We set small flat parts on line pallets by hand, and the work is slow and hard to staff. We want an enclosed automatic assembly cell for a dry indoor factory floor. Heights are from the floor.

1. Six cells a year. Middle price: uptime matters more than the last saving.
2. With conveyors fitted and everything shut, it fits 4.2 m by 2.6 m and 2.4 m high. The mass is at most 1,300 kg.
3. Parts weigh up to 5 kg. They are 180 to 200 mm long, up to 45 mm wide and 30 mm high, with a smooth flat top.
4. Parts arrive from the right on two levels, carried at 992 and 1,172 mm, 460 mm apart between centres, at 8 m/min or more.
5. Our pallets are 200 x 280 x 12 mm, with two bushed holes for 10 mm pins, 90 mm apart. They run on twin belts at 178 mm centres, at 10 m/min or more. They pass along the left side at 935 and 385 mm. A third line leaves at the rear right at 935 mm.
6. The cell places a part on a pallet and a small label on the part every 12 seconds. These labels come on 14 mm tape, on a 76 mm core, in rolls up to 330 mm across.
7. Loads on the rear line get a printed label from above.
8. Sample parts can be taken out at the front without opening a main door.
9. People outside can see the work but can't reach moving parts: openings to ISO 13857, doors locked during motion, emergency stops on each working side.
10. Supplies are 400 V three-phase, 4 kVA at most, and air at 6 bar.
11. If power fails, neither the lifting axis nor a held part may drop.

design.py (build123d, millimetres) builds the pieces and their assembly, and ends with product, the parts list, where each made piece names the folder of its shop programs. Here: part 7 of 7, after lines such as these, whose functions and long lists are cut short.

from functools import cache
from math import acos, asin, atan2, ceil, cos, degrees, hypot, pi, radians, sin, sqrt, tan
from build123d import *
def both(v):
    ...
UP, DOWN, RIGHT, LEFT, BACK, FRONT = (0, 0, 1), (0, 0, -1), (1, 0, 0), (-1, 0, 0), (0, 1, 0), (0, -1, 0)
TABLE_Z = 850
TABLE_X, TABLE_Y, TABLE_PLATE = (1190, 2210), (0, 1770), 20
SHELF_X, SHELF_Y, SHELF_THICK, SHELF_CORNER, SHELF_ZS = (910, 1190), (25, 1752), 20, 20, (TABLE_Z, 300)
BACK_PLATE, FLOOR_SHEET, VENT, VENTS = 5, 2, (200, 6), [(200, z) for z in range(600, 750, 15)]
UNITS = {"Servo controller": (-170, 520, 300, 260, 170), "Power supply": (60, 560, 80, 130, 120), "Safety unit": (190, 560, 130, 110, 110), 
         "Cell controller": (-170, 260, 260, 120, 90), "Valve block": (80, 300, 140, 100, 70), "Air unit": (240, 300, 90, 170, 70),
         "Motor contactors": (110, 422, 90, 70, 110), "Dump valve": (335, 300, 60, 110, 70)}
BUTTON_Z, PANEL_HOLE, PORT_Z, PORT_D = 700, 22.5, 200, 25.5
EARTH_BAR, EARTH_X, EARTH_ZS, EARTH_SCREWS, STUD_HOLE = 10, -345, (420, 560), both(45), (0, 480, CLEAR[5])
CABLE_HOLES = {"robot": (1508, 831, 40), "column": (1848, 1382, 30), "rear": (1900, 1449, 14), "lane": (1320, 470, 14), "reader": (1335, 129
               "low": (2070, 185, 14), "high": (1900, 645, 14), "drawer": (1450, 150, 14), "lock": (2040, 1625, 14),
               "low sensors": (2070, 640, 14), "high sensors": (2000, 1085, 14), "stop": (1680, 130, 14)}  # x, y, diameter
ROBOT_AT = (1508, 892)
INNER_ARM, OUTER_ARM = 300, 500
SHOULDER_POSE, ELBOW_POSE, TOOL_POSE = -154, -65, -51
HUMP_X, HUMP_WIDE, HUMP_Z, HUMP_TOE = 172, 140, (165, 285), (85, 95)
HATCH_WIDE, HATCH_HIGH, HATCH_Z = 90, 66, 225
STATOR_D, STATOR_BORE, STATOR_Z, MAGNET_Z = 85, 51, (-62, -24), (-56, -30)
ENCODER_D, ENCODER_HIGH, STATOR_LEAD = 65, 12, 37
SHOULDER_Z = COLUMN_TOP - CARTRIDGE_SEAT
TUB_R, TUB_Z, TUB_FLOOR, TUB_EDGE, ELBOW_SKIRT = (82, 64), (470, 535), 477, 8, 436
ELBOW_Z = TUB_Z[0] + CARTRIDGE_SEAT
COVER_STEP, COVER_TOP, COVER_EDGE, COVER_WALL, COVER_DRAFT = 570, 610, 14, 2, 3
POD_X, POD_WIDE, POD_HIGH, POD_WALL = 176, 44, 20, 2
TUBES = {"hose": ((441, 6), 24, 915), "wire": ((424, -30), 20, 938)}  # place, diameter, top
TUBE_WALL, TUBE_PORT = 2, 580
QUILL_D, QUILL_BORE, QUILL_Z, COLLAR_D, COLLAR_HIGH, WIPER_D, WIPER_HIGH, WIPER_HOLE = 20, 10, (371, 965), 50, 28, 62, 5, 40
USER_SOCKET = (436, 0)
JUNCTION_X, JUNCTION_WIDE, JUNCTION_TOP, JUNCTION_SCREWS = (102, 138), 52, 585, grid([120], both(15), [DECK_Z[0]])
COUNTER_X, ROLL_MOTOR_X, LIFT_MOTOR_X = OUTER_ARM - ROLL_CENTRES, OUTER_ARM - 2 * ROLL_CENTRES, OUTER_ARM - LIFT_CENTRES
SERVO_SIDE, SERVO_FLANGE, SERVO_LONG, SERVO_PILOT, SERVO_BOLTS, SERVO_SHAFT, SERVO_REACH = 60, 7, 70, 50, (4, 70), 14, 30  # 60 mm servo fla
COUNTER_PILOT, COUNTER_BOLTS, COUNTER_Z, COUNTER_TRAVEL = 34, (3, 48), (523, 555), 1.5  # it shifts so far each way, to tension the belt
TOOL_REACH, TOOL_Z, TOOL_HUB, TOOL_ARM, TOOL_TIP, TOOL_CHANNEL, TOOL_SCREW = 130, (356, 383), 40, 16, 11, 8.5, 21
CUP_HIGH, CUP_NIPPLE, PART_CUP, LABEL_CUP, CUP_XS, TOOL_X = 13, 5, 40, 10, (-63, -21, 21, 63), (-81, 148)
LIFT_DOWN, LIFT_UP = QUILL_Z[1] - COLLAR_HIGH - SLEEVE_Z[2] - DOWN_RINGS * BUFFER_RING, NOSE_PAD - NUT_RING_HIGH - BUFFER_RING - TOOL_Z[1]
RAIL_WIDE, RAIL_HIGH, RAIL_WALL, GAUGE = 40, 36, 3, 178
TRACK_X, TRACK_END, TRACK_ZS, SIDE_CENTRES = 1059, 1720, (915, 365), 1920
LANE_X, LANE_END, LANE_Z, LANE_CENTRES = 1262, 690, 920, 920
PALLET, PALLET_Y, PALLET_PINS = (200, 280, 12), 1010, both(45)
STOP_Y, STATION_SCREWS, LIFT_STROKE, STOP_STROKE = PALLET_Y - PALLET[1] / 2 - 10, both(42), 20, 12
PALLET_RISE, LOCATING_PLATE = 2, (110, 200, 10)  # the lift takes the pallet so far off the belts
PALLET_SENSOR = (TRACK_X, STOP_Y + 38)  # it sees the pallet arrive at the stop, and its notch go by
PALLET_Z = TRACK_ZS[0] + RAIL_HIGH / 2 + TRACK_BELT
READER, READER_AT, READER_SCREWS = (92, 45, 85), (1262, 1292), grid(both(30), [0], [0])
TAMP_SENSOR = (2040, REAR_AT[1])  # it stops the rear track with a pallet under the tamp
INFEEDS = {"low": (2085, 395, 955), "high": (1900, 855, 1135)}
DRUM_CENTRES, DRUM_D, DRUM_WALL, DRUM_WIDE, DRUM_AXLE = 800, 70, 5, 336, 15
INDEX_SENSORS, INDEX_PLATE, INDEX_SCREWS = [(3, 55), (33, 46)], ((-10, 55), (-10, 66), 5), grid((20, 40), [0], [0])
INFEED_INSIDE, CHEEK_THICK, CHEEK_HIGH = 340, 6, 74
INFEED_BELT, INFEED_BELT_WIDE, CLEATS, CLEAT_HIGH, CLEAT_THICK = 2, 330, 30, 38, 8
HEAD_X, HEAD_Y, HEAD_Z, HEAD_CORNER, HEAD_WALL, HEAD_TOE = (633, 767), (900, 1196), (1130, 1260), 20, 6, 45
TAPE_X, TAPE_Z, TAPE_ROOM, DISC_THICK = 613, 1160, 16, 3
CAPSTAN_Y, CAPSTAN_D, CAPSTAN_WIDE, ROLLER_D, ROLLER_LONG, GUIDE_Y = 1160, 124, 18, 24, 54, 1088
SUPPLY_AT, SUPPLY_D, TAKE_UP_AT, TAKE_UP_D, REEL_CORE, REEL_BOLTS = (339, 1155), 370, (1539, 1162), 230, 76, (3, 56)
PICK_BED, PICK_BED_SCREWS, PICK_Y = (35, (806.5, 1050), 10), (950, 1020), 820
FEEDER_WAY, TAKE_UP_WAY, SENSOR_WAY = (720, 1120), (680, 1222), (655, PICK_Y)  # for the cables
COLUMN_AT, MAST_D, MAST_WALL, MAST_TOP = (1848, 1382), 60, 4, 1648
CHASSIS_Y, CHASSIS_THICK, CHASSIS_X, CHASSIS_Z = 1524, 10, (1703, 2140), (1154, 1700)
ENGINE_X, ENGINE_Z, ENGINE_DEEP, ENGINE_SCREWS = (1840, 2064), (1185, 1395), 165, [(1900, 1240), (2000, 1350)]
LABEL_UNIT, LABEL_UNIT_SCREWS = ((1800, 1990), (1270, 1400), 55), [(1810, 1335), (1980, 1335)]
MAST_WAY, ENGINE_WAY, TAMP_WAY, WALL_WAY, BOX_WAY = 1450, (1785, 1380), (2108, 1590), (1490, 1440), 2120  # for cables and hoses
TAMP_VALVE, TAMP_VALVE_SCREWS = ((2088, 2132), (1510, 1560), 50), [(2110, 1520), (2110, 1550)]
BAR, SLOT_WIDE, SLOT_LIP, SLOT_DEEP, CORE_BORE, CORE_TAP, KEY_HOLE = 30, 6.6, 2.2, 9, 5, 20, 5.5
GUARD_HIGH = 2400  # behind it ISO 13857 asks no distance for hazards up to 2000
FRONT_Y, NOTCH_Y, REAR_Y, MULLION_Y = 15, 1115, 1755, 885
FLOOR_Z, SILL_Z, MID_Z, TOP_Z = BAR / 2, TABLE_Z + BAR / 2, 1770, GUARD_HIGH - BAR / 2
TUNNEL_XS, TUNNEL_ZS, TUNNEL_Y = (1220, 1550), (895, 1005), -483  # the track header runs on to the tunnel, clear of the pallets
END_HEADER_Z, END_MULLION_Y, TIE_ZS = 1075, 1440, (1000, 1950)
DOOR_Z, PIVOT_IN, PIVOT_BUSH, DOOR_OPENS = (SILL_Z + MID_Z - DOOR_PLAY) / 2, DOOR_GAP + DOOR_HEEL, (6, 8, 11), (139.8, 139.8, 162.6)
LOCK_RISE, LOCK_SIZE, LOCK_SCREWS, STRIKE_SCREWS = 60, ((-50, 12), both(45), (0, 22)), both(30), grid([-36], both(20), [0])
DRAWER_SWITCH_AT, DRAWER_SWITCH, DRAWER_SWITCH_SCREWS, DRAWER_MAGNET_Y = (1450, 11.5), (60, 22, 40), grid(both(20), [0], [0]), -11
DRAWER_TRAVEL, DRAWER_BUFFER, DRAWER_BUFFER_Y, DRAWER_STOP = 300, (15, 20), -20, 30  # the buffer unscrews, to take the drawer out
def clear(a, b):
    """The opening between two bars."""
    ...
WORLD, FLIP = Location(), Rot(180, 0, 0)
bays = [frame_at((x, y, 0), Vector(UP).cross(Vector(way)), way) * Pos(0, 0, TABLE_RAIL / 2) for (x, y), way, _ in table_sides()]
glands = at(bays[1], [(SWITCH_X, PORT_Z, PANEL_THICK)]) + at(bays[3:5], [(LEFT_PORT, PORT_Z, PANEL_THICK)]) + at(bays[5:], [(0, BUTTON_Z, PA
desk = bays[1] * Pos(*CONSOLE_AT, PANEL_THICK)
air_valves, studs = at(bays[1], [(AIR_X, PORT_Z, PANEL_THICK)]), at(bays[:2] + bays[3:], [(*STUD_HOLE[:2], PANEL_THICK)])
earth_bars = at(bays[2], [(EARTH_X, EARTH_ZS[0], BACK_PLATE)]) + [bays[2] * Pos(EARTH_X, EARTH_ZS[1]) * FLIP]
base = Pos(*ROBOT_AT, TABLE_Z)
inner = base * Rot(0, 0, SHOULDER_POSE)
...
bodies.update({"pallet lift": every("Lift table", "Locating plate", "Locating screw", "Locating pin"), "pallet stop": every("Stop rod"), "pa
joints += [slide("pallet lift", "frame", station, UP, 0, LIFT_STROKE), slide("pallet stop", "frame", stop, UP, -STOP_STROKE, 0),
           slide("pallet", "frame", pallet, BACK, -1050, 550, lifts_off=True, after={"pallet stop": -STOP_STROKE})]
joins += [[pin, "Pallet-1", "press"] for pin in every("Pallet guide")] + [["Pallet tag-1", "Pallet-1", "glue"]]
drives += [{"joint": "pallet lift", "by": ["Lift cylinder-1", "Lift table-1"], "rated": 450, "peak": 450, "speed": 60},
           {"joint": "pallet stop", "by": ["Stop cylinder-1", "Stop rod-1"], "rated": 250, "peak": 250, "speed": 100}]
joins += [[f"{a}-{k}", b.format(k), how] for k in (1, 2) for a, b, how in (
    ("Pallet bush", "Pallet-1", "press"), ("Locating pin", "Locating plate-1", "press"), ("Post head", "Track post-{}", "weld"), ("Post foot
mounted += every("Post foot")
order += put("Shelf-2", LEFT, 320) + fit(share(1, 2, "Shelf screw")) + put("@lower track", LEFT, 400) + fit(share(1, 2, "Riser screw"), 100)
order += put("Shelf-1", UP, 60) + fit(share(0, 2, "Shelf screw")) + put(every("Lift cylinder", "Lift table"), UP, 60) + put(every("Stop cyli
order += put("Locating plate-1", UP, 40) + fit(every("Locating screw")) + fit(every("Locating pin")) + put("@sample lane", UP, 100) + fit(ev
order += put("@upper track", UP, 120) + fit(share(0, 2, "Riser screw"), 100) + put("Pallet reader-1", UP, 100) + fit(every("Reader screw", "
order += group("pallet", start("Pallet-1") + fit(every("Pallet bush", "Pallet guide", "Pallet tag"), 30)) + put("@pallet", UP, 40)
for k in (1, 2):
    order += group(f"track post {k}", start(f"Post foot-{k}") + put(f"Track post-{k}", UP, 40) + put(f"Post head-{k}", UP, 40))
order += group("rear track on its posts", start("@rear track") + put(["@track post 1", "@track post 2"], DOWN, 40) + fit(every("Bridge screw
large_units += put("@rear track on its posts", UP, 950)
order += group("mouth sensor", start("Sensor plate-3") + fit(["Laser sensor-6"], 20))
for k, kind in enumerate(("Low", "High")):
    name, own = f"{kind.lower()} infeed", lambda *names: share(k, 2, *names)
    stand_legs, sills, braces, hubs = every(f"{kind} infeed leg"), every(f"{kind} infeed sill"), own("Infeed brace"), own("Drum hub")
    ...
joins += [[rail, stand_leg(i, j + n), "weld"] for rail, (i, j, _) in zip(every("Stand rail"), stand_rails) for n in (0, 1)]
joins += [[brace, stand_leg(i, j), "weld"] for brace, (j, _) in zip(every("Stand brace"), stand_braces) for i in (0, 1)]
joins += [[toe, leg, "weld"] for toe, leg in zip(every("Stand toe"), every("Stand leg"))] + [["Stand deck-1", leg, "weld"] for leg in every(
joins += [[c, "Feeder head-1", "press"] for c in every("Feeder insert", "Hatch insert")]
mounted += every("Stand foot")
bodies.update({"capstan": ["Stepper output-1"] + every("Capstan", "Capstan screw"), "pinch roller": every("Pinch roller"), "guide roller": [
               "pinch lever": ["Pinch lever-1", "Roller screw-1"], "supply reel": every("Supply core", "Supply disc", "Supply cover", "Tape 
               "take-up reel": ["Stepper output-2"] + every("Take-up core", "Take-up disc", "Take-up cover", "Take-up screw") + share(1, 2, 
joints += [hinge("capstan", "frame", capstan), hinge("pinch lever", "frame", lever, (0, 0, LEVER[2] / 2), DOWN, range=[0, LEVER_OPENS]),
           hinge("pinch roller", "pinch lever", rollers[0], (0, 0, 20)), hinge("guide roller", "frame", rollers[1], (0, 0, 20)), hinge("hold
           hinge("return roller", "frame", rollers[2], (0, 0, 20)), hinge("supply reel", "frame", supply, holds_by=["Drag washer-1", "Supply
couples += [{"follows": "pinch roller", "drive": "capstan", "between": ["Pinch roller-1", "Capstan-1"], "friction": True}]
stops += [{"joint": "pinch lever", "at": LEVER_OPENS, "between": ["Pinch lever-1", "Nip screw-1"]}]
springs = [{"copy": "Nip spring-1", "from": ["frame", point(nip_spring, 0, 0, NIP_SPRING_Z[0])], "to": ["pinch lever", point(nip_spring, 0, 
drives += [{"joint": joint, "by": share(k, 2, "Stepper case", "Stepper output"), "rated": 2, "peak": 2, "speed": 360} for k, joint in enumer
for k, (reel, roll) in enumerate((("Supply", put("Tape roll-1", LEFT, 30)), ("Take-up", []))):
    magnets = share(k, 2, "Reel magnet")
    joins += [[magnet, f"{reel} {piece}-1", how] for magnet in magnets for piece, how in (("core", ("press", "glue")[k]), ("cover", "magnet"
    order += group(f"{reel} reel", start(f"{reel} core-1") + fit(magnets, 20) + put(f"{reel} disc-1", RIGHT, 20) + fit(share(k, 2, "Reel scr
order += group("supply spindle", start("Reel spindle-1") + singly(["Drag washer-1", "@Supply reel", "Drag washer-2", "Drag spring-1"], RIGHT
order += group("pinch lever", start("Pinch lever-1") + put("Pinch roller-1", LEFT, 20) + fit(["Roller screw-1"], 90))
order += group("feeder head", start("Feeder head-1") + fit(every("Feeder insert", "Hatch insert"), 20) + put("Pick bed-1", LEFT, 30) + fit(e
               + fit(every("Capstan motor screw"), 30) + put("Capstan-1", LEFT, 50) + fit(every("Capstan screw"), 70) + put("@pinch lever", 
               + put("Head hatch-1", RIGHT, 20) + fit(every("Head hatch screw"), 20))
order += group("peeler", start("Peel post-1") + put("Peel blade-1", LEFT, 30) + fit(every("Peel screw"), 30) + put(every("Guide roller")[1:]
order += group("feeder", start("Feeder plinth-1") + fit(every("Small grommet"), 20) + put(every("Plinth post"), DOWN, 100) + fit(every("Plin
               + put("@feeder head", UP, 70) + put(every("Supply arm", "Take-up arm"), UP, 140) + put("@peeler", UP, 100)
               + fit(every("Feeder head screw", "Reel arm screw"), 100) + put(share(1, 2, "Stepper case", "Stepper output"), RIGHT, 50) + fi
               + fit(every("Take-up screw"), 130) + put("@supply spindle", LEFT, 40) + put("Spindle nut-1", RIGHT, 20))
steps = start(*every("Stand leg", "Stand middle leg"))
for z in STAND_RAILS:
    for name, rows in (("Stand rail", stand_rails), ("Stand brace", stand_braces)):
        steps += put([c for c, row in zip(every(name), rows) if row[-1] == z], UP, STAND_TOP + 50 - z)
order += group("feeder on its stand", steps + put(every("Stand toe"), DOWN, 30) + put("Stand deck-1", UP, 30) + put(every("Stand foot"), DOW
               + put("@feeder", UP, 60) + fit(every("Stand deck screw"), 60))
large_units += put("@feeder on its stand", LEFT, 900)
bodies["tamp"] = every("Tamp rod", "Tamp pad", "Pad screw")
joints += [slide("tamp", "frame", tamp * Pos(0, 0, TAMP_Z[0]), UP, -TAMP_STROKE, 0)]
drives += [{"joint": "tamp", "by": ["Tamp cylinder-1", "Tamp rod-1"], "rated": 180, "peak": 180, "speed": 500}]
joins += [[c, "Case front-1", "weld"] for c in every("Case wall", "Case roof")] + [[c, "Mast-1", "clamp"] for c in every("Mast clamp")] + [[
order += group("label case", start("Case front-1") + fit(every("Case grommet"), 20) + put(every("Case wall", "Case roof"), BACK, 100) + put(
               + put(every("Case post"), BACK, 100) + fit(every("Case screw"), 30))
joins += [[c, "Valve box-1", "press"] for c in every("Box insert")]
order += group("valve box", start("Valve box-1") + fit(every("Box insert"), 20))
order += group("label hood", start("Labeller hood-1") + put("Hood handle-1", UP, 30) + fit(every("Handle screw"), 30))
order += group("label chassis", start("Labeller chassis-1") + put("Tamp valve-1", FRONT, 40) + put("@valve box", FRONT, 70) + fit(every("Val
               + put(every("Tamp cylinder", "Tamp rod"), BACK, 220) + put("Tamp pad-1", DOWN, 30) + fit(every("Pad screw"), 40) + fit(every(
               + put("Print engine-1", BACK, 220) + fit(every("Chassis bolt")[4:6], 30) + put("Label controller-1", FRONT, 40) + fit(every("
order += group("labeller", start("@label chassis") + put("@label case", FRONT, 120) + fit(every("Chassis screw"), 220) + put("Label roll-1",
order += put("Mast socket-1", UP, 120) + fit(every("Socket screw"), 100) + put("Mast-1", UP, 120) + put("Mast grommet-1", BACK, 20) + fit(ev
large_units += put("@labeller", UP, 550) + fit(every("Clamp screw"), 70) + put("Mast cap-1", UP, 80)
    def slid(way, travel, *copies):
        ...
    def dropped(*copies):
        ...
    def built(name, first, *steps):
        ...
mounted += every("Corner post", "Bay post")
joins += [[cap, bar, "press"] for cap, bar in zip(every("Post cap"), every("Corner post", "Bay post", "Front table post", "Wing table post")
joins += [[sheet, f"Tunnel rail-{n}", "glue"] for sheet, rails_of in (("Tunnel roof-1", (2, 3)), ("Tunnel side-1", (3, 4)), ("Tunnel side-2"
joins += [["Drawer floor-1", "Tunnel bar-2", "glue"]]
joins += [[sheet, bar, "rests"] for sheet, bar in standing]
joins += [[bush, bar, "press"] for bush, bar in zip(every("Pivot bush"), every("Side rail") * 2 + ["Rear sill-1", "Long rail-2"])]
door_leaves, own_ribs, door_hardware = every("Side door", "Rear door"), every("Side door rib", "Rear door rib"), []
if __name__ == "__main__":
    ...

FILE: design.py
    for k, (name, meets) in enumerate((("front side door", "Corner post-1"), ("back side door", "Corner post-2"), ("rear door", "Rear pane-1"))):
        own = lambda *names: share(k, 3, *names)
        ribs = every("Upright rib")[2 * k:2 * k + 2], own_ribs[2 * k:2 * k + 2]
        bodies[name] = [door_leaves[k], *ribs[0], *ribs[1]] + own("Pivot clip", "Lock strike", "Strike screw")
        joins += [[copy, door_leaves[k], "glue"] for copy in ribs[0] + ribs[1]]
        order += group(name, start(door_leaves[k]) + fit(ribs[0], 60, BACK) + fit(ribs[1], 60, BACK))
        joints += [hinge(name, "frame", doors[k], (0, -clear(SILL_Z, MID_Z) / 2, 0), BACK, range=[0, DOOR_OPENS[k]], holds_by="hand")]  # the lock's magnet holds it shut
        stops += [{"joint": name, "at": 0, "between": own("Lock strike", "Guard lock")}, {"joint": name, "at": DOOR_OPENS[k], "between": [door_leaves[k], meets]}]
        joins += [[clip, door_leaves[k], "clamp"] for clip in own("Pivot clip")]
        door_hardware += fit(own("Lock strike"), 30) + fit(own("Strike screw"), 30) + fit(own("Guard lock"), 30)
    door_hardware += [step for copy in every("Door stop", "Stop box") for step in fit([copy], BAR + 3)]
    from_inside = every("Lock screw")[12:14]
    door_hardware += [step for copy in every("Lock screw") if copy not in from_inside for step in fit([copy], 45)] + [{"put": [copy], "path": [[70, 0, 0], [0, 0, GUARD_HIGH - TABLE_Z]]} for copy in from_inside]
    joins += [["Upright rib-7", "Rear pane-1", "glue"]] + [["Drawer stop-1", f"Tunnel rail-{n}", "glue"] for n in (1, 4)]
    order += group("rear pane", start("Rear pane-1") + put("Upright rib-7", FRONT, 20))
    drawer_bars = "Drawer post-1", "Drawer post-2", "Tunnel bar-2", "Tunnel bar-3"
    bodies["drawer"] = [*drawer_bars, "Drawer floor-1", "Drawer front-1"] + every("Drawer magnet", "Drawer buffer", "Magnet screw") + [f"Profile screw-{k + 1}" for k, (owner, _) in enumerate(bar_screws) if owner in drawer_bars]
    joints += [slide("drawer", "frame", Pos(sum(TUNNEL_XS) / 2, TUNNEL_Y / 2, TUNNEL_ZS[0]), FRONT, 0, DRAWER_TRAVEL)]
    stops += [{"joint": "drawer", "at": 0, "between": ["Drawer post-2", "Tunnel rail-1"]}, {"joint": "drawer", "at": DRAWER_TRAVEL, "between": ["Drawer buffer-1", "Drawer stop-1"]}]
    steps = put("Drawer switch-1", UP, 60) + fit(every("Drawer switch screw"), 70) + put(every("Corner post", "Bay post", "Front table post", "Infeed jamb", "Tunnel post"), UP, 60) + put(every("Wing table post"), UP, 60) + fit(every("Guard foot screw"), 45)
    for k in (1, 3, 2, 4):
        order += group(f"tie {k}", start(f"Slot nut-{k}") + fit([f"Tie screw-{k}"], 20))
        steps += dropped(f"@tie {k}")
    steps += dropped("End edge rail-1", "End lower pane-1", "End rail-1", "Right sill-1", "Sill stub-3", "Sill stub-4", "Infeed pane-1")
    order += steps + large_units
    left = built("left wall", "Tall mullion-1", slid(FRONT, 900, "Side rail-1", "Side rail-2", "Short mullion-1", "Side edge rail-2", "Top pane-1"), slid(BACK, 900, "Top pane-2"),
                 fit(every("Pivot bush")[:4], 20), fit(every("Pivot clip")[:4], 20), slid(FRONT, 900, "@front side door"), slid(BACK, 900, "@back side door"))
    right = built("right wall", "Right mullion-1", slid(FRONT, 900, "Infeed header-2", "Right rail-1", "Short mullion-2", "Right edge rail-1", "Right pane-1", "Top pane-3"), slid(BACK, 300, "Right corner pane-1", "Right top pane-1"))
    window = built("end window", "End rail-2", slid(FRONT, 350, "End mullion-1", "End side pane-1"))
    front_way = built("front way", "Sill stub-1", slid(UP, 170, "Track jamb-1", "Track header-1"))
    rear_way = built("rear way", "Sill stub-2", slid(UP, 170, "Track jamb-2", "Track header-2", "Track jamb-3", "Rear sill-1"))
    drawer = built("drawer", "Drawer post-1", slid(UP, 160, "Tunnel bar-2"), slid(RIGHT, 330, "Drawer front-1"), slid(UP, 60, "Tunnel bar-3"), slid(UP, 160, "Drawer post-2"), slid(BACK, 30, "Drawer floor-1"),
                   put(every("Drawer magnet", "Drawer buffer"), DOWN, 30), fit(every("Magnet screw"), 30))
    steps = slid(UP, 60, "Side edge rail-3") + dropped("Side edge rail-1", "Side lower pane-1", left, "Infeed pane-2", "Infeed header-1", right, window, "End upper pane-1", "End edge rail-2", "Front sill-1", "Tunnel bar-1", front_way,
                    "Blanking pane-1", rear_way, "Tunnel rail-1", "Tunnel rail-4", "Tunnel side-1", "Tunnel side-2", "Tunnel rail-2", "Tunnel rail-3")
    steps += fit(every("Device screw")[2:], 30)
    for k, wall in enumerate(("Front pane-1", "@rear pane")):
        own = lambda name, n=0: share(k, 2, name)[n]
        steps += dropped(wall)
        if k:
            steps += fit(["Pivot bush-5"], 20) + fit(["Pivot clip-5"], 20) + [{"put": ["@rear door"], "path": [[0, 0, 25], [0, 100, 0]]}] + put("Pivot clip-6", UP, 40)
        steps += dropped(own("Long rail"), own("Long top pane"), own("Long edge rail"), own("Wing edge rail"), own("Wing pane"), own("Wing edge rail", 1))
        steps += dropped(own("Bay edge rail"), own("Bay lower pane"), own("Bay rail"), own("Bay pane"), own("Bay rail", 1), own("Bay top pane"), own("Bay edge rail", 1))
    order += steps + door_hardware + put("Tunnel roof-1", FRONT, 500) + put(drawer, FRONT, 500) + put("Drawer stop-1", DOWN, 30) + put(every("Post cap")[:-2], UP, 20) + put(every("Post cap")[-2:], UP, 20)

    # ---- electrics and air
    # Mains 3 x 400 V with neutral, 16 A: gland, main switch, safety unit (breakers, two contactors); its earth core goes on to the earth bars on the bare back plate,
    #   which bonds the frame, and through the table the robot's base; each panel has an earth lead and a stud of its own.
    # Drive rail 325 V DC 12 A, from the servo controller, which takes 230 V (one phase and neutral) through the contactors: shoulder motor (own lead); elbow, lift and roll motors
    #   (power harness, 10 mm: nine cores and two earths of 0.75 mm2, then the arm junction). 5 V 1 A from the same controller: shoulder encoder (own lead, which also brings the battery
    #   on the hatch to all four); elbow, lift and roll encoders (signal harness, 8 mm: 26 cores of 0.14 mm2). Brakes 24 V 0.3 A each: signal harness, junction, brake leads; the lift's goes through the brake board.
    #   Tool socket: signal harness. Both harnesses are loose, greased ETFE single cores in a screening braid, tied only at the table and the junction, so that each joint's twist spreads over 450.
    # Logic rail 24 V 5 A, from the power supply, which is fed ahead of the contactors and stays on: safety unit, cell controller, console, locks, sensors, valve block.
    #   Cell controller's inputs: label, tamp and pallet sensors, pallet reader, the lift's reed switches, and for each infeed its encoder, cleat sensor and part sensor.
    # Motor rail 24 V 35 A (30 A at rated load), from the power supply through the motor contactors (14 mm, 2 x 10 mm2) to the cell controller: 10 A drivers for the three track motors,
    #   the lane motor and two drum motors (1 mm2, 7.5 A peak); 2 A stepper drivers for capstan and take-up; 6 A up the mast to the label controller, for print engine and tamp valve.
    # Four stop buttons (rear, left, front, infeeds), the three door locks, the drawer switch and the console's reset, key and enabling lines go to the safety unit,
    #   two channels each. It opens the motor contactors and the dump valve at once, and calls safe stop 1: the drives brake the arm on its path (9 kg m2 from 360 deg/s
    #   at 178 N m: 0.32 s). After 0.5 s it takes the torque off and opens the mains contactors, and the brakes of lift and roll fall in. If the mains fail, the motors' own energy
    #   keeps up the drive rail for that stop, and relays then short the windings. The doors stay locked without power; only the reset button restarts the cell.
    #   The sensor at the upper shroud's mouth calls the same stop, on one channel of the safety unit; it guards only the belt's nip there.
    # Air 6 bar: lockable valve, air unit, dump valve, valve block; from there to pallet lift and pallet stop (one hose each, springs bring them back) and tamp valve.
    #   The dump valve vents all three, and the tamp's rod lock closes. The ejector is fed ahead of it, so that the vacuum, through both joints and the quill to the cups, stays on.
    #   To let go, the release valve shuts off the reservoir and blows into the cups. Four hoses lead from the tamp valve to its cylinder: down, up, vacuum, and the supply that opens the rod lock.
    POWER, SIGNAL, AIR, EARTH = "orange rubber", "dark grey rubber", "#bcd8e8 clear", "#9ac020 plastic"

    def unit_face(name, side):
        """The x (left, right), y (front) or z (top, foot) of a control unit's face."""
        x, z, wide, high, deep = UNITS[name]
        x0, y0, _ = bays[2].position
        return {"left": x0 + x - wide / 2, "right": x0 + x + wide / 2, "front": y0 - BACK_PLATE - deep, "top": z + high / 2, "foot": z - high / 2}[side]

    def harness(x, y, below):
        """From under the table through both hollow joints, at x, y in their tubes."""
        hx, hy = CABLE_HOLES["robot"][0] + below[0], CABLE_HOLES["robot"][1] + below[1]
        return [("frame", WORLD, [(hx, hy, TABLE_Z + 60)]), ("frame", Pos(base.position) * Rot(0, 0, SHOULDER_POSE), [(x, y, 200), (x, y, 250)]),
                ("inner arm", inner, [(x, y, 434 - 1.4 * x), (170, y, 374.5 - x), (INNER_ARM + x, y, 374.5 - x)]), ("outer arm", inner, [(INNER_ARM + x, y, 577 - x + y / 2)])]

    terminal = lambda bar, k, off=0: point(earth_bars[bar], 0, 14 * k - 28, EARTH_BAR + off)
    robot_x, robot_y, _ = CABLE_HOLES["robot"]
    servo_top, plc_front, plc_right = unit_face("Servo controller", "top"), unit_face("Cell controller", "front"), unit_face("Cell controller", "right")
    safety_left, safety_right, safety_top = (unit_face("Safety unit", side) for side in ("left", "right", "top"))
    near, far = JUNCTION_X
    hose_x, hose_y = TUBES["hose"][0]
    in_arm = lambda d, finish, *corners: cable(d, finish, ("outer arm", outer, corners))
    cables += [
        cable(10, POWER, ("frame", WORLD, [(robot_x + 9, robot_y + 3, servo_top)]), *harness(-5, 0, (9, 3)), ("outer arm", outer, [(near, -2, 577)])),
        cable(8, SIGNAL, ("frame", WORLD, [(robot_x - 2, robot_y - 7, servo_top)]), *harness(4.3, 3.4, (-2, -7)), ("outer arm", outer, [(near, 14, 567)])),
        cable(4, AIR, ("frame", WORLD, [(1720, 822, unit_face("Valve block", "top")), (1720, 822, 375), (1687, 822, 375), (1687, 822, 740), (1560, robot_y + 12, 740), (robot_x - 6, robot_y + 12, 740)]), *harness(3.5, -5, (-6, 12)),
              ("outer arm", outer, [(60, -20, 560), (100, -55, 560), (350, -55, TUBE_PORT), (405, hose_y - 2.3, TUBE_PORT), (hose_x + 4, hose_y - 2.3, TUBE_PORT), (hose_x + 4, hose_y - 2.3, 700),
                                    (hose_x, hose_y, 800), (hose_x, hose_y, 1140), (OUTER_ARM, 0, 1140)]), ("quill", nose, [(0, 0, QUILL_Z[1] + 16)])),
        cable(5, POWER, ("frame", base, [(STATOR_LEAD, 0, SHOULDER_Z + STATOR_Z[0]), (STATOR_LEAD, 0, 180), (12, -69, 60), (12, -69, servo_top - TABLE_Z)])),
        cable(4, SIGNAL, ("frame", base, [(-24, -16, SHOULDER_Z - 88), (-24, -16, 180), (-13, -63, 60), (-13, -63, servo_top - TABLE_Z)])),
        *[cable(2, finish, ("frame", base, [(HUMP_X - 17, y, HATCH_Z), (25, y, HATCH_Z), (25, y, SHOULDER_Z - 88)])) for y, finish in ((13, "red plastic"), (16, "black plastic"))],
        in_arm(5, POWER, (STATOR_LEAD, 0, ELBOW_Z - STATOR_Z[0]), (STATOR_LEAD, 0, 550), (near, -5, 550)),
        in_arm(4, SIGNAL, (30.5, 11, 538), (near, 16, 538)),
        in_arm(5, POWER, (far, 0, 565), (LIFT_MOTOR_X - SERVO_SIDE / 2, 0, 565)),
        in_arm(4, SIGNAL, (far, 0, 579), (LIFT_MOTOR_X - SERVO_SIDE / 2, 0, 579)),
        in_arm(5, POWER, (far, 21, 550), (160, 43, 550), (226, 43, 550), (ROLL_MOTOR_X - 21, 21, 550)),
        in_arm(4, SIGNAL, (far, -21, 579), (160, -43, 579), (226, -43, 579), (ROLL_MOTOR_X - 21, -21, 579)),
        *[in_arm(3, finish, (POD_X - 22, plug, COVER_TOP + 9), (135, y, COVER_TOP + 9), (135, y, 596), (x, y, 596), (x, back, 596), (120, back, 596), (120, back, JUNCTION_TOP))
          for finish, plug, y, x, back in ((SIGNAL, 9, 14, 55, -17), (POWER, -1, 9.5, 60, -12))],  # with slack to lift the pod 150
        in_arm(3, POWER, (near, -18, 535), (88, -18, 535), (88, -18, 494), (LIFT_MOTOR_X - 30, -18, 494)),
        in_arm(3, POWER, (far, -21, 550), (160, -43, 550), (305, -43, 550), (325, -18, COUNTER_Z[1] + 8), (COUNTER_X - 30, -18, COUNTER_Z[1] + 8)),
        in_arm(4, SIGNAL, (128, JUNCTION_WIDE / 2, TUBE_PORT), (135, 52, TUBE_PORT), (350, 52, TUBE_PORT), (405, hose_y + 2.3, TUBE_PORT), (hose_x + 4, hose_y + 2.3, TUBE_PORT), (hose_x + 4, hose_y + 2.3, 515), (*USER_SOCKET, TUB_Z[0] + 12))]
    cables += [  # in the table
        laid(10, "black rubber", (1887.5, 1770, PORT_Z), (1887.5, 1590, PORT_Z), (1882, 1590, BUTTON_Z), (1882, 1649.5, BUTTON_Z)),
        laid(10, "black rubber", (1893, 1649.5, BUTTON_Z), (1893, 1500, BUTTON_Z), (1990, 1200, 688), (1990, 800, 688), (1990, 800, 540), (safety_right, 800, 540)),
        laid(4, EARTH, (1830, 815, unit_face("Safety unit", "foot")), (1830, 815, 476), (1700, 815, 476), (1680, 800, 355), (earth_bars[0].position.X, 800, 355), terminal(0, 0, 40), terminal(0, 0)),
        laid(8, "black rubber", (safety_left, 790, 560), (unit_face("Power supply", "right"), 790, 560)),
        laid(10, "black rubber", (1850, 790, safety_top), (1850, 790, 700), (1620, 790, 700), (1620, 790, servo_top)),
        laid(6, POWER, (1725, 770, unit_face("Power supply", "foot")), (1725, 770, 372), (1675, 770, 372), (1675, 770, 300), (plc_right, 770, 300)),
        laid(5, POWER, (unit_face("Power supply", "right"), 770, 590), (safety_left, 770, 590)),
        laid(14, POWER, (1770, 775, unit_face("Power supply", "foot")), (1770, 775, unit_face("Motor contactors", "top"))),
        laid(14, POWER, (1790, unit_face("Motor contactors", "front"), 420), (1790, 630, 420), (1600, 630, 300), (1600, plc_front, 300)),
        laid(5, SIGNAL, (1828, 770, unit_face("Safety unit", "foot")), (1828, 770, unit_face("Motor contactors", "top"))),
        laid(6, SIGNAL, (1828, 760, safety_top), (1828, 760, 680), (1645, 760, 680), (1645, 760, servo_top)),  # safe stop and torque off
        laid(5, SIGNAL, (1925, 815, unit_face("Safety unit", "foot")), (1925, 815, 440), (2022, 815, 440), (2022, 815, unit_face("Dump valve", "top"))),
        laid(5, SIGNAL, (1860, 755, unit_face("Safety unit", "foot")), (1860, 755, 365), (1630, 752, 365), (1630, 775, unit_face("Cell controller", "top"))),
        laid(6, SIGNAL, (1500, 780, unit_face("Cell controller", "top")), (1500, 780, unit_face("Servo controller", "foot"))),
        laid(6, SIGNAL, (plc_right, 810, 290), (unit_face("Valve block", "left"), 810, 290)),
        laid(5, SIGNAL, (1687.5, 1664.5, BUTTON_Z), (1687.5, 1500, BUTTON_Z), (1976, 1150, 712), (1976, 775, 712), (1976, 775, 590), (safety_right, 775, 590)),
        laid(8, AIR, point(air_valves[0], 0, 0, -40), (1787.5, 1300, PORT_Z), (1702, 1000, 174), (1702, 812, 174), (1927, 812, 174), (1927, 812, unit_face("Air unit", "foot"))),
        laid(8, AIR, (unit_face("Air unit", "left"), 815, 300), (unit_face("Valve block", "right"), 815, 300)),  # to the ejector
        laid(8, AIR, (unit_face("Air unit", "right"), 815, 300), (unit_face("Dump valve", "left"), 815, 300)),
        laid(8, AIR, (2022, unit_face("Dump valve", "front"), 320), (2022, 735, 320), (1815, 735, 320), (1815, unit_face("Valve block", "front"), 320))]

    def from_behind(k, d, finish, *corners):
        """The k-th of the cables that pass the lower hole of the back plate, to the cell controller."""
        x, y, z = 1682, 768 + 9 * k, 167 + 6.2 * k
        return laid(d, finish, *corners[:-1], (*corners[-1][:2], z), (x, 1000, z), (x, y, z), (x, y, 265), (plc_right, y, 265))

    def from_the_front(x, d, *corners, finish=POWER):
        return laid(d, finish, *corners, (x, corners[-1][1], 260), (x, plc_front, 260))

    def left_port(k, side):
        """Seven places in a gland of the left panels."""
        x, y, z = glands[1 + side].position
        return [(x + run, y + 6.2 * cos(2 * pi * k / 7), z + 6.2 * sin(2 * pi * k / 7)) for run in (-60, 60)]

    hole = lambda name, *zs: [(*CABLE_HOLES[name][:2], z) for z in zs]
    motor_end = lambda k, on=0: point(motor_axles[k], 138 + on, 0, -RAIL_WIDE / 2 - 24)
    on_deck = lambda dx, dy, *zs: [(FEEDER_WAY[0] + dx, FEEDER_WAY[1] + dy, z) for z in zs]

    cables += [
        from_behind(2, 5, POWER, motor_end(0), motor_end(0, 30), (888, 1552, TRACK_ZS[0]), (888, 1552, PORT_Z), *left_port(0, 1), (1500, 1548)),
        from_behind(4, 5, POWER, motor_end(1), motor_end(1, 50), (896, 1532, TRACK_ZS[1]), (896, 1532, 215), *left_port(1, 1), (1500, 1540)),
        from_behind(3, 4, POWER, (HEAD_X[0] + HEAD_WALL + 76, CAPSTAN_Y, 1222), (745, CAPSTAN_Y, 1222), *on_deck(0, 0, 1140, 230), (720, 1500, 230), *left_port(2, 1), (1500, 1525)),
        from_behind(1, 4, POWER, (700, TAKE_UP_AT[0] - 21, TAKE_UP_AT[1]), (*TAKE_UP_WAY, 1120), (*TAKE_UP_WAY, 1040), *on_deck(-6, 6, 1040, 215), (714, 1490, 215), *left_port(3, 1), (1500, 1525)),
        from_behind(0, 3, SIGNAL, (TAPE_X + 4, PICK_Y, TAPE_Z - PICK_BED[2] - 3), (*SENSOR_WAY, TAPE_Z - PICK_BED[2] - 3), (*SENSOR_WAY, 1030), *on_deck(6, -6, 1030, 195), (726, 1535, 195), *left_port(4, 1), (1500, 1540)),
        from_behind(5, 4, SIGNAL, (READER_AT[0] + READER[0] / 2, READER_AT[1], 885), *hole("reader", 885, 240)),
        from_behind(6, 5, POWER, motor_end(2), *hole("rear", TRACK_ZS[0], 260)),
        from_behind(7, 7, POWER, (1843, 1490, LABEL_UNIT[1][1]), (1843, 1490, MAST_WAY), (1843, COLUMN_AT[1], MAST_WAY), (1843, COLUMN_AT[1], 300)),
        from_the_front(1420, 5, motor_end(3), (motor_end(3)[0], 470, LANE_Z), (motor_end(3)[0], 470, 872), *hole("lane", 872, 260)),
        from_the_front(1580, 6, point(infeeds[0], 0, 30 - INFEED_INSIDE / 2, 0), point(infeeds[0], 0, -210, 0), *hole("low", 890, 260)),
        from_the_front(1620, 6, point(infeeds[1], 0, 30 - INFEED_INSIDE / 2, 0), *hole("high", INFEEDS["high"][2], 260)),
        laid(6, SIGNAL, (LABEL_UNIT[0][0] + 20, 1490, ENGINE_WAY[1]), (ENGINE_WAY[0], 1490, ENGINE_WAY[1]), (ENGINE_WAY[0], 1580, ENGINE_WAY[1]), (ENGINE_X[0], 1580, ENGINE_WAY[1])),
        laid(3, SIGNAL, (1940, 1494, LABEL_UNIT[1][1]), (1940, 1494, WALL_WAY[1]), (BOX_WAY, 1494, WALL_WAY[1]), (BOX_WAY, 1494, TAMP_VALVE[1][0])),
        laid(6, AIR, (1745, 825, unit_face("Valve block", "foot")), (1745, 825, 206), (1700, 825, 206), (1700, 960, 206), (1853, COLUMN_AT[1], 320), (1853, COLUMN_AT[1], MAST_WAY), (1853, 1455, MAST_WAY),
             (1990, 1487, WALL_WAY[1]), (BOX_WAY, 1487, WALL_WAY[1]), (BOX_WAY, 1487, TAMP_VALVE[1][0]))]
    cables += [laid(4, AIR, (TAMP_WAY[0] + dx, 1500, TAMP_VALVE[1][1]), (TAMP_WAY[0] + dx, 1500, TAMP_WAY[1]), (TAMP_WAY[0] + dx, CHASSIS_Y + CHASSIS_THICK, TAMP_WAY[1])) for dx in (-6.3, -2.1, 2.1, 6.3)]
    cables += [laid(4, EARTH, point(stud, 0, 0, -10), point(stud, 0, 0, -50), terminal(bar, k, off), terminal(bar, k))
               for stud, (bar, k, off) in zip(studs, ((0, 2, 260), (1, 2, 260), (0, 3, 120), (1, 1, 120), (0, 4, 300), (1, 3, 300)))]
    safety_front, lock_end = unit_face("Safety unit", "front"), lambda k, side: point(locks[k], 0, side * LOCK_SIZE[1][1], LOCK_SIZE[2][1] / 2)
    cables += [  # the guard's switches, and the sensor under the tamp
        laid(4, SIGNAL, lock_end(0, -1), lock_end(1, -1)),
        laid(4, SIGNAL, lock_end(1, 1), point(locks[1], 0, 90, 20), point(locks[1], 0, DOOR_Z - LOCK_RISE - 2.5, 20), (620, 800, 2.5), (655, 795, 35), (695, 790, 35), (730, 785, 2.5), (1100, 734, 2.5), (1100, 734, 196), *left_port(4, 0),
             (1400, 660, 196), (1850, 660, 196), (1850, 660, 530), (1850, safety_front, 530)),
        laid(4, SIGNAL, lock_end(2, -1), point(locks[2], 0, -90, 30), point(locks[2], 0, 870 - DOOR_Z - LOCK_RISE, 30), *hole("lock", 870, 760), (1990, 1000, 720), (1990, 790, 720), (1920, 790, 720), (1920, 790, safety_top)),
        laid(4, SIGNAL, point(drawer_sensor, 0, DRAWER_SWITCH[1] / 2, 20), *hole("drawer", 870, 740), (1830, 660, 590), (1830, safety_front, 590)),
        laid(4, SIGNAL, (*TAMP_SENSOR, TABLE_Z - TABLE_PLATE), (*TAMP_SENSOR, 155), (1669, 1100, 155), (1669, 975, 155), (1669, 935, 182), (1669, 834, 182), (1600, 834, 182), (1600, 834, unit_face("Cell controller", "foot")))]
    behind_bar = lambda k, off: point(stop_boxes[k], 0, 0, -BAR - off)
    plc_left = unit_face("Cell controller", "left")
    cables += [  # stop boxes and console
        laid(4, SIGNAL, behind_bar(0, 0), behind_bar(0, 32), (62, MULLION_Y, 2.5), (620, 806, 2.5), (655, 801, 35), (695, 796, 35), (730, 791, 2.5), (1108, 740, 2.5), (1108, 736, 190), *left_port(5, 0),
             (1400, 652, 188), (1870, 652, 188), (1870, 652, 530), (1870, safety_front, 530)),
        laid(4, SIGNAL, behind_bar(1, 0), *hole("stop", SILL_Z, 740), (1845, 660, 590), (1845, safety_front, 590)),
        laid(4, SIGNAL, behind_bar(2, 0), behind_bar(2, 16), (2774, 1140, END_HEADER_Z), (2774, 1140, 2.5), (2230, 1140, 2.5), (2230, 1140, BUTTON_Z), (2230, 1287.5, BUTTON_Z),
             (2003, 1287.5, BUTTON_Z), (2003, 1150, 712), (2003, 760, 712), (2003, 760, 570), (safety_right, 760, 570)),
        laid(6, SIGNAL, point(desk, -10, 0, -10), point(desk, -10, 0, -160), (1970, 1150, 697), (1970, 822, 697), (1970, 822, 600), (safety_right, 822, 600)),
        laid(7, SIGNAL, point(desk, 5, 9, -10), point(desk, 5, 9, -160), (1437, 1100, 710), (1437, 800, 710), (1437, 800, servo_top)),
        laid(6, SIGNAL, point(desk, 5, -9, -10), point(desk, 5, -9, -160), (1349, 1100, 295), (1349, 810, 295), (plc_left, 810, 295))]
    (x, y, z), port = point(mouth_plate, *INDEX_SENSORS[0], -25), glands[3].position.Y  # the sensor at the shroud's mouth
    cables += [laid(4, SIGNAL, (x, y, z), (x, y + 25, z), (x, y + 25, BUTTON_Z), (x, port, BUTTON_Z), (1905, port, BUTTON_Z), (1905, 680, 560), (1905, safety_front, 560))]
    for k, side in enumerate(both(1)):  # infeed sensors
        low, high = [point(plate, *INDEX_SENSORS[k], -25) for plate in sensor_plates]
        (low_x, low_y, _), (high_x, high_y, _) = CABLE_HOLES["low sensors"], CABLE_HOLES["high sensors"]
        cables += [
            from_the_front(1540 + 15 * k, 4, low, (low[0], low_y, low[2]), (low[0], low_y, 940), *[(low_x + 3 * side, low_y, z) for z in (880, 400)], (1900, 560 + 10 * k, 230), (1580, 560 + 10 * k, 230), finish=SIGNAL),
            laid(4, SIGNAL, high, (high[0], high_y - 3 * side, high[2]), *[(high_x, high_y - 3 * side, z) for z in (high[2], 268 + 10 * k)], (1349, 1000, 268 + 10 * k), (1349, 810, 268 + 10 * k), (plc_left, 810, 268 + 10 * k))]
    way_y = (PALLET_Y + STOP_Y) / 2
    for k, start_at in enumerate(([(TRACK_X, PALLET_Y - 28, 875)], [(TRACK_X - 18, STOP_Y + 22, 875), (TRACK_X - 18, STOP_Y + 45, 875)])):
        way = (TRACK_X - 3 * k, way_y + 4 - 8 * k)
        cables += [laid(4, AIR, *start_at, (*way, 875), (*way, 560), (890, 740 - 12 * k, 520), (890, 740 - 12 * k, PORT_Z), *left_port(2 * k, 0), (1740 + 20 * k, 700 - 12 * k, 215),
                        (1740 + 20 * k, 700 - 12 * k, 280), (1740 + 20 * k, unit_face("Valve block", "front"), 280))]
    for k, start_at in enumerate(([(*PALLET_SENSOR, z) for z in (TABLE_Z - SHELF_THICK - 25, 580)], [(TRACK_X + 14, PALLET_Y - 28, 868), *[(TRACK_X + 5, way_y - 1, z) for z in (868, 600)]])):
        cables += [from_the_front(1460 + 15 * k, 3, *start_at, (878, 740 - 12 * k, 540), (878, 740 - 12 * k, PORT_Z + 6), *left_port(1 + 2 * k, 0), (1460 + 15 * k, 730 - 6 * k, 225), finish=SIGNAL)]

    def arm_to(x, y, tool_angle, bend=1):
        """The joints' values with the quill at x, y and the elbow bent to that side."""
        dx, dy = x - ROBOT_AT[0], y - ROBOT_AT[1]
        elbow = bend * acos((dx * dx + dy * dy - INNER_ARM ** 2 - OUTER_ARM ** 2) / (2 * INNER_ARM * OUTER_ARM))
        shoulder = degrees(atan2(dy, dx) - atan2(OUTER_ARM * sin(elbow), INNER_ARM + OUTER_ARM * cos(elbow))) % 360 - 360
        return {"shoulder": round(shoulder - SHOULDER_POSE, 2), "elbow": round(degrees(elbow) - ELBOW_POSE, 2), "roll": round(tool_angle - shoulder - degrees(elbow) - TOOL_POSE, 2)}

    def cups_at(z):
        return {"lift": z - (TABLE_Z + TOOL_Z[0] - CUP_HIGH)}

    # The robot sets a part from the high infeed on the pallet, then a label from the feeder on the part, and the pallet leaves. All cups share one vacuum line, so it carries one thing at a time.
    raised, part_top, turning_place = {"lift": LIFT_UP - 3}, PALLET_Z + PALLET_RISE + PALLET[2] + 30, (850, 560, -180)
    waiting_place = TRACK_X, PALLET_Y - 200, -180, -1
    belt_x, belt_y, belt_z = INFEEDS["high"]
    moves = [
        ({**arm_to(*waiting_place), **raised, "low infeed": 95, "high infeed": 95}, 0.5),
        ({**arm_to(*turning_place), "pallet lift": LIFT_STROKE - PALLET_RISE}, 0.5),
        (arm_to(belt_x + INDEX_SENSORS[1][0], belt_y, -90), 0.8), (cups_at(belt_z + DRUM_D / 2 + INFEED_BELT + 30), 0.2), (raised, 0.2),
        (arm_to(TRACK_X, PALLET_Y, -270), 0.9), (cups_at(part_top), 0.4), (raised, 0.4),
        ({**arm_to(*turning_place), "capstan": -26, "take-up reel": 42, "supply reel": 21}, 0.5),
        (arm_to(TAPE_X + TOOL_REACH, PICK_Y, -180, -1), 0.4), (cups_at(TAPE_Z), 0.2), (raised, 0.2),
        (arm_to(TRACK_X, PALLET_Y - TOOL_REACH, -180, -1), 0.4), ({**arm_to(TRACK_X, PALLET_Y - TOOL_REACH, -270, -1), **cups_at(part_top + 40)}, 0.4),
        (cups_at(part_top), 0.1), ({**raised, "pallet lift": 0, "pallet stop": -STOP_STROKE}, 0.4),
        ({**arm_to(*waiting_place), "tamp": -200, "pallet": -100, "upper track": 287, "lower track": -287, "rear track": 287}, 0.5),
        ({"shoulder": 0, "elbow": 0, "roll": 0, "lift": 0, "tamp": 0, "pallet": -200, "upper track": 573, "lower track": -573, "sample lane": 290}, 0.5)]
    show = [{"move": move, "seconds": seconds} for move, seconds in moves]
    product = {
        "name": "Enclosed SCARA assembly cell", "yearly": 6, "pieces": pieces, "bodies": bodies, "joins": joins, "joints": joints, "stops": stops, "couples": couples, "springs": springs, "drives": drives,
        "tools": [{"on": "Vacuum head-1", "at": point(tool, 0, 0, TOOL_Z[0] - CUP_HIGH), "payload_kg": 5}],
        "cables": cables, "order": order, "show": show,
        # All of these are anchored to the floor: table, feeder and conveyors through their feet and sills, the guard's posts through the rails between their feet.
        "stands": False, "mounted": mounted,
        "spec": {"grams": 1170000, "volts": 400, "watts": 4000,
                 "flows": [{"of": "air", "bar": 0.8, "in": point(tool, 0, 0, QUILL_Z[1] + 12), "out": point(tool, x, 0, TOOL_Z[0] - 8), "bore": 3.5} for x in (CUP_XS[0], TOOL_REACH)]}}
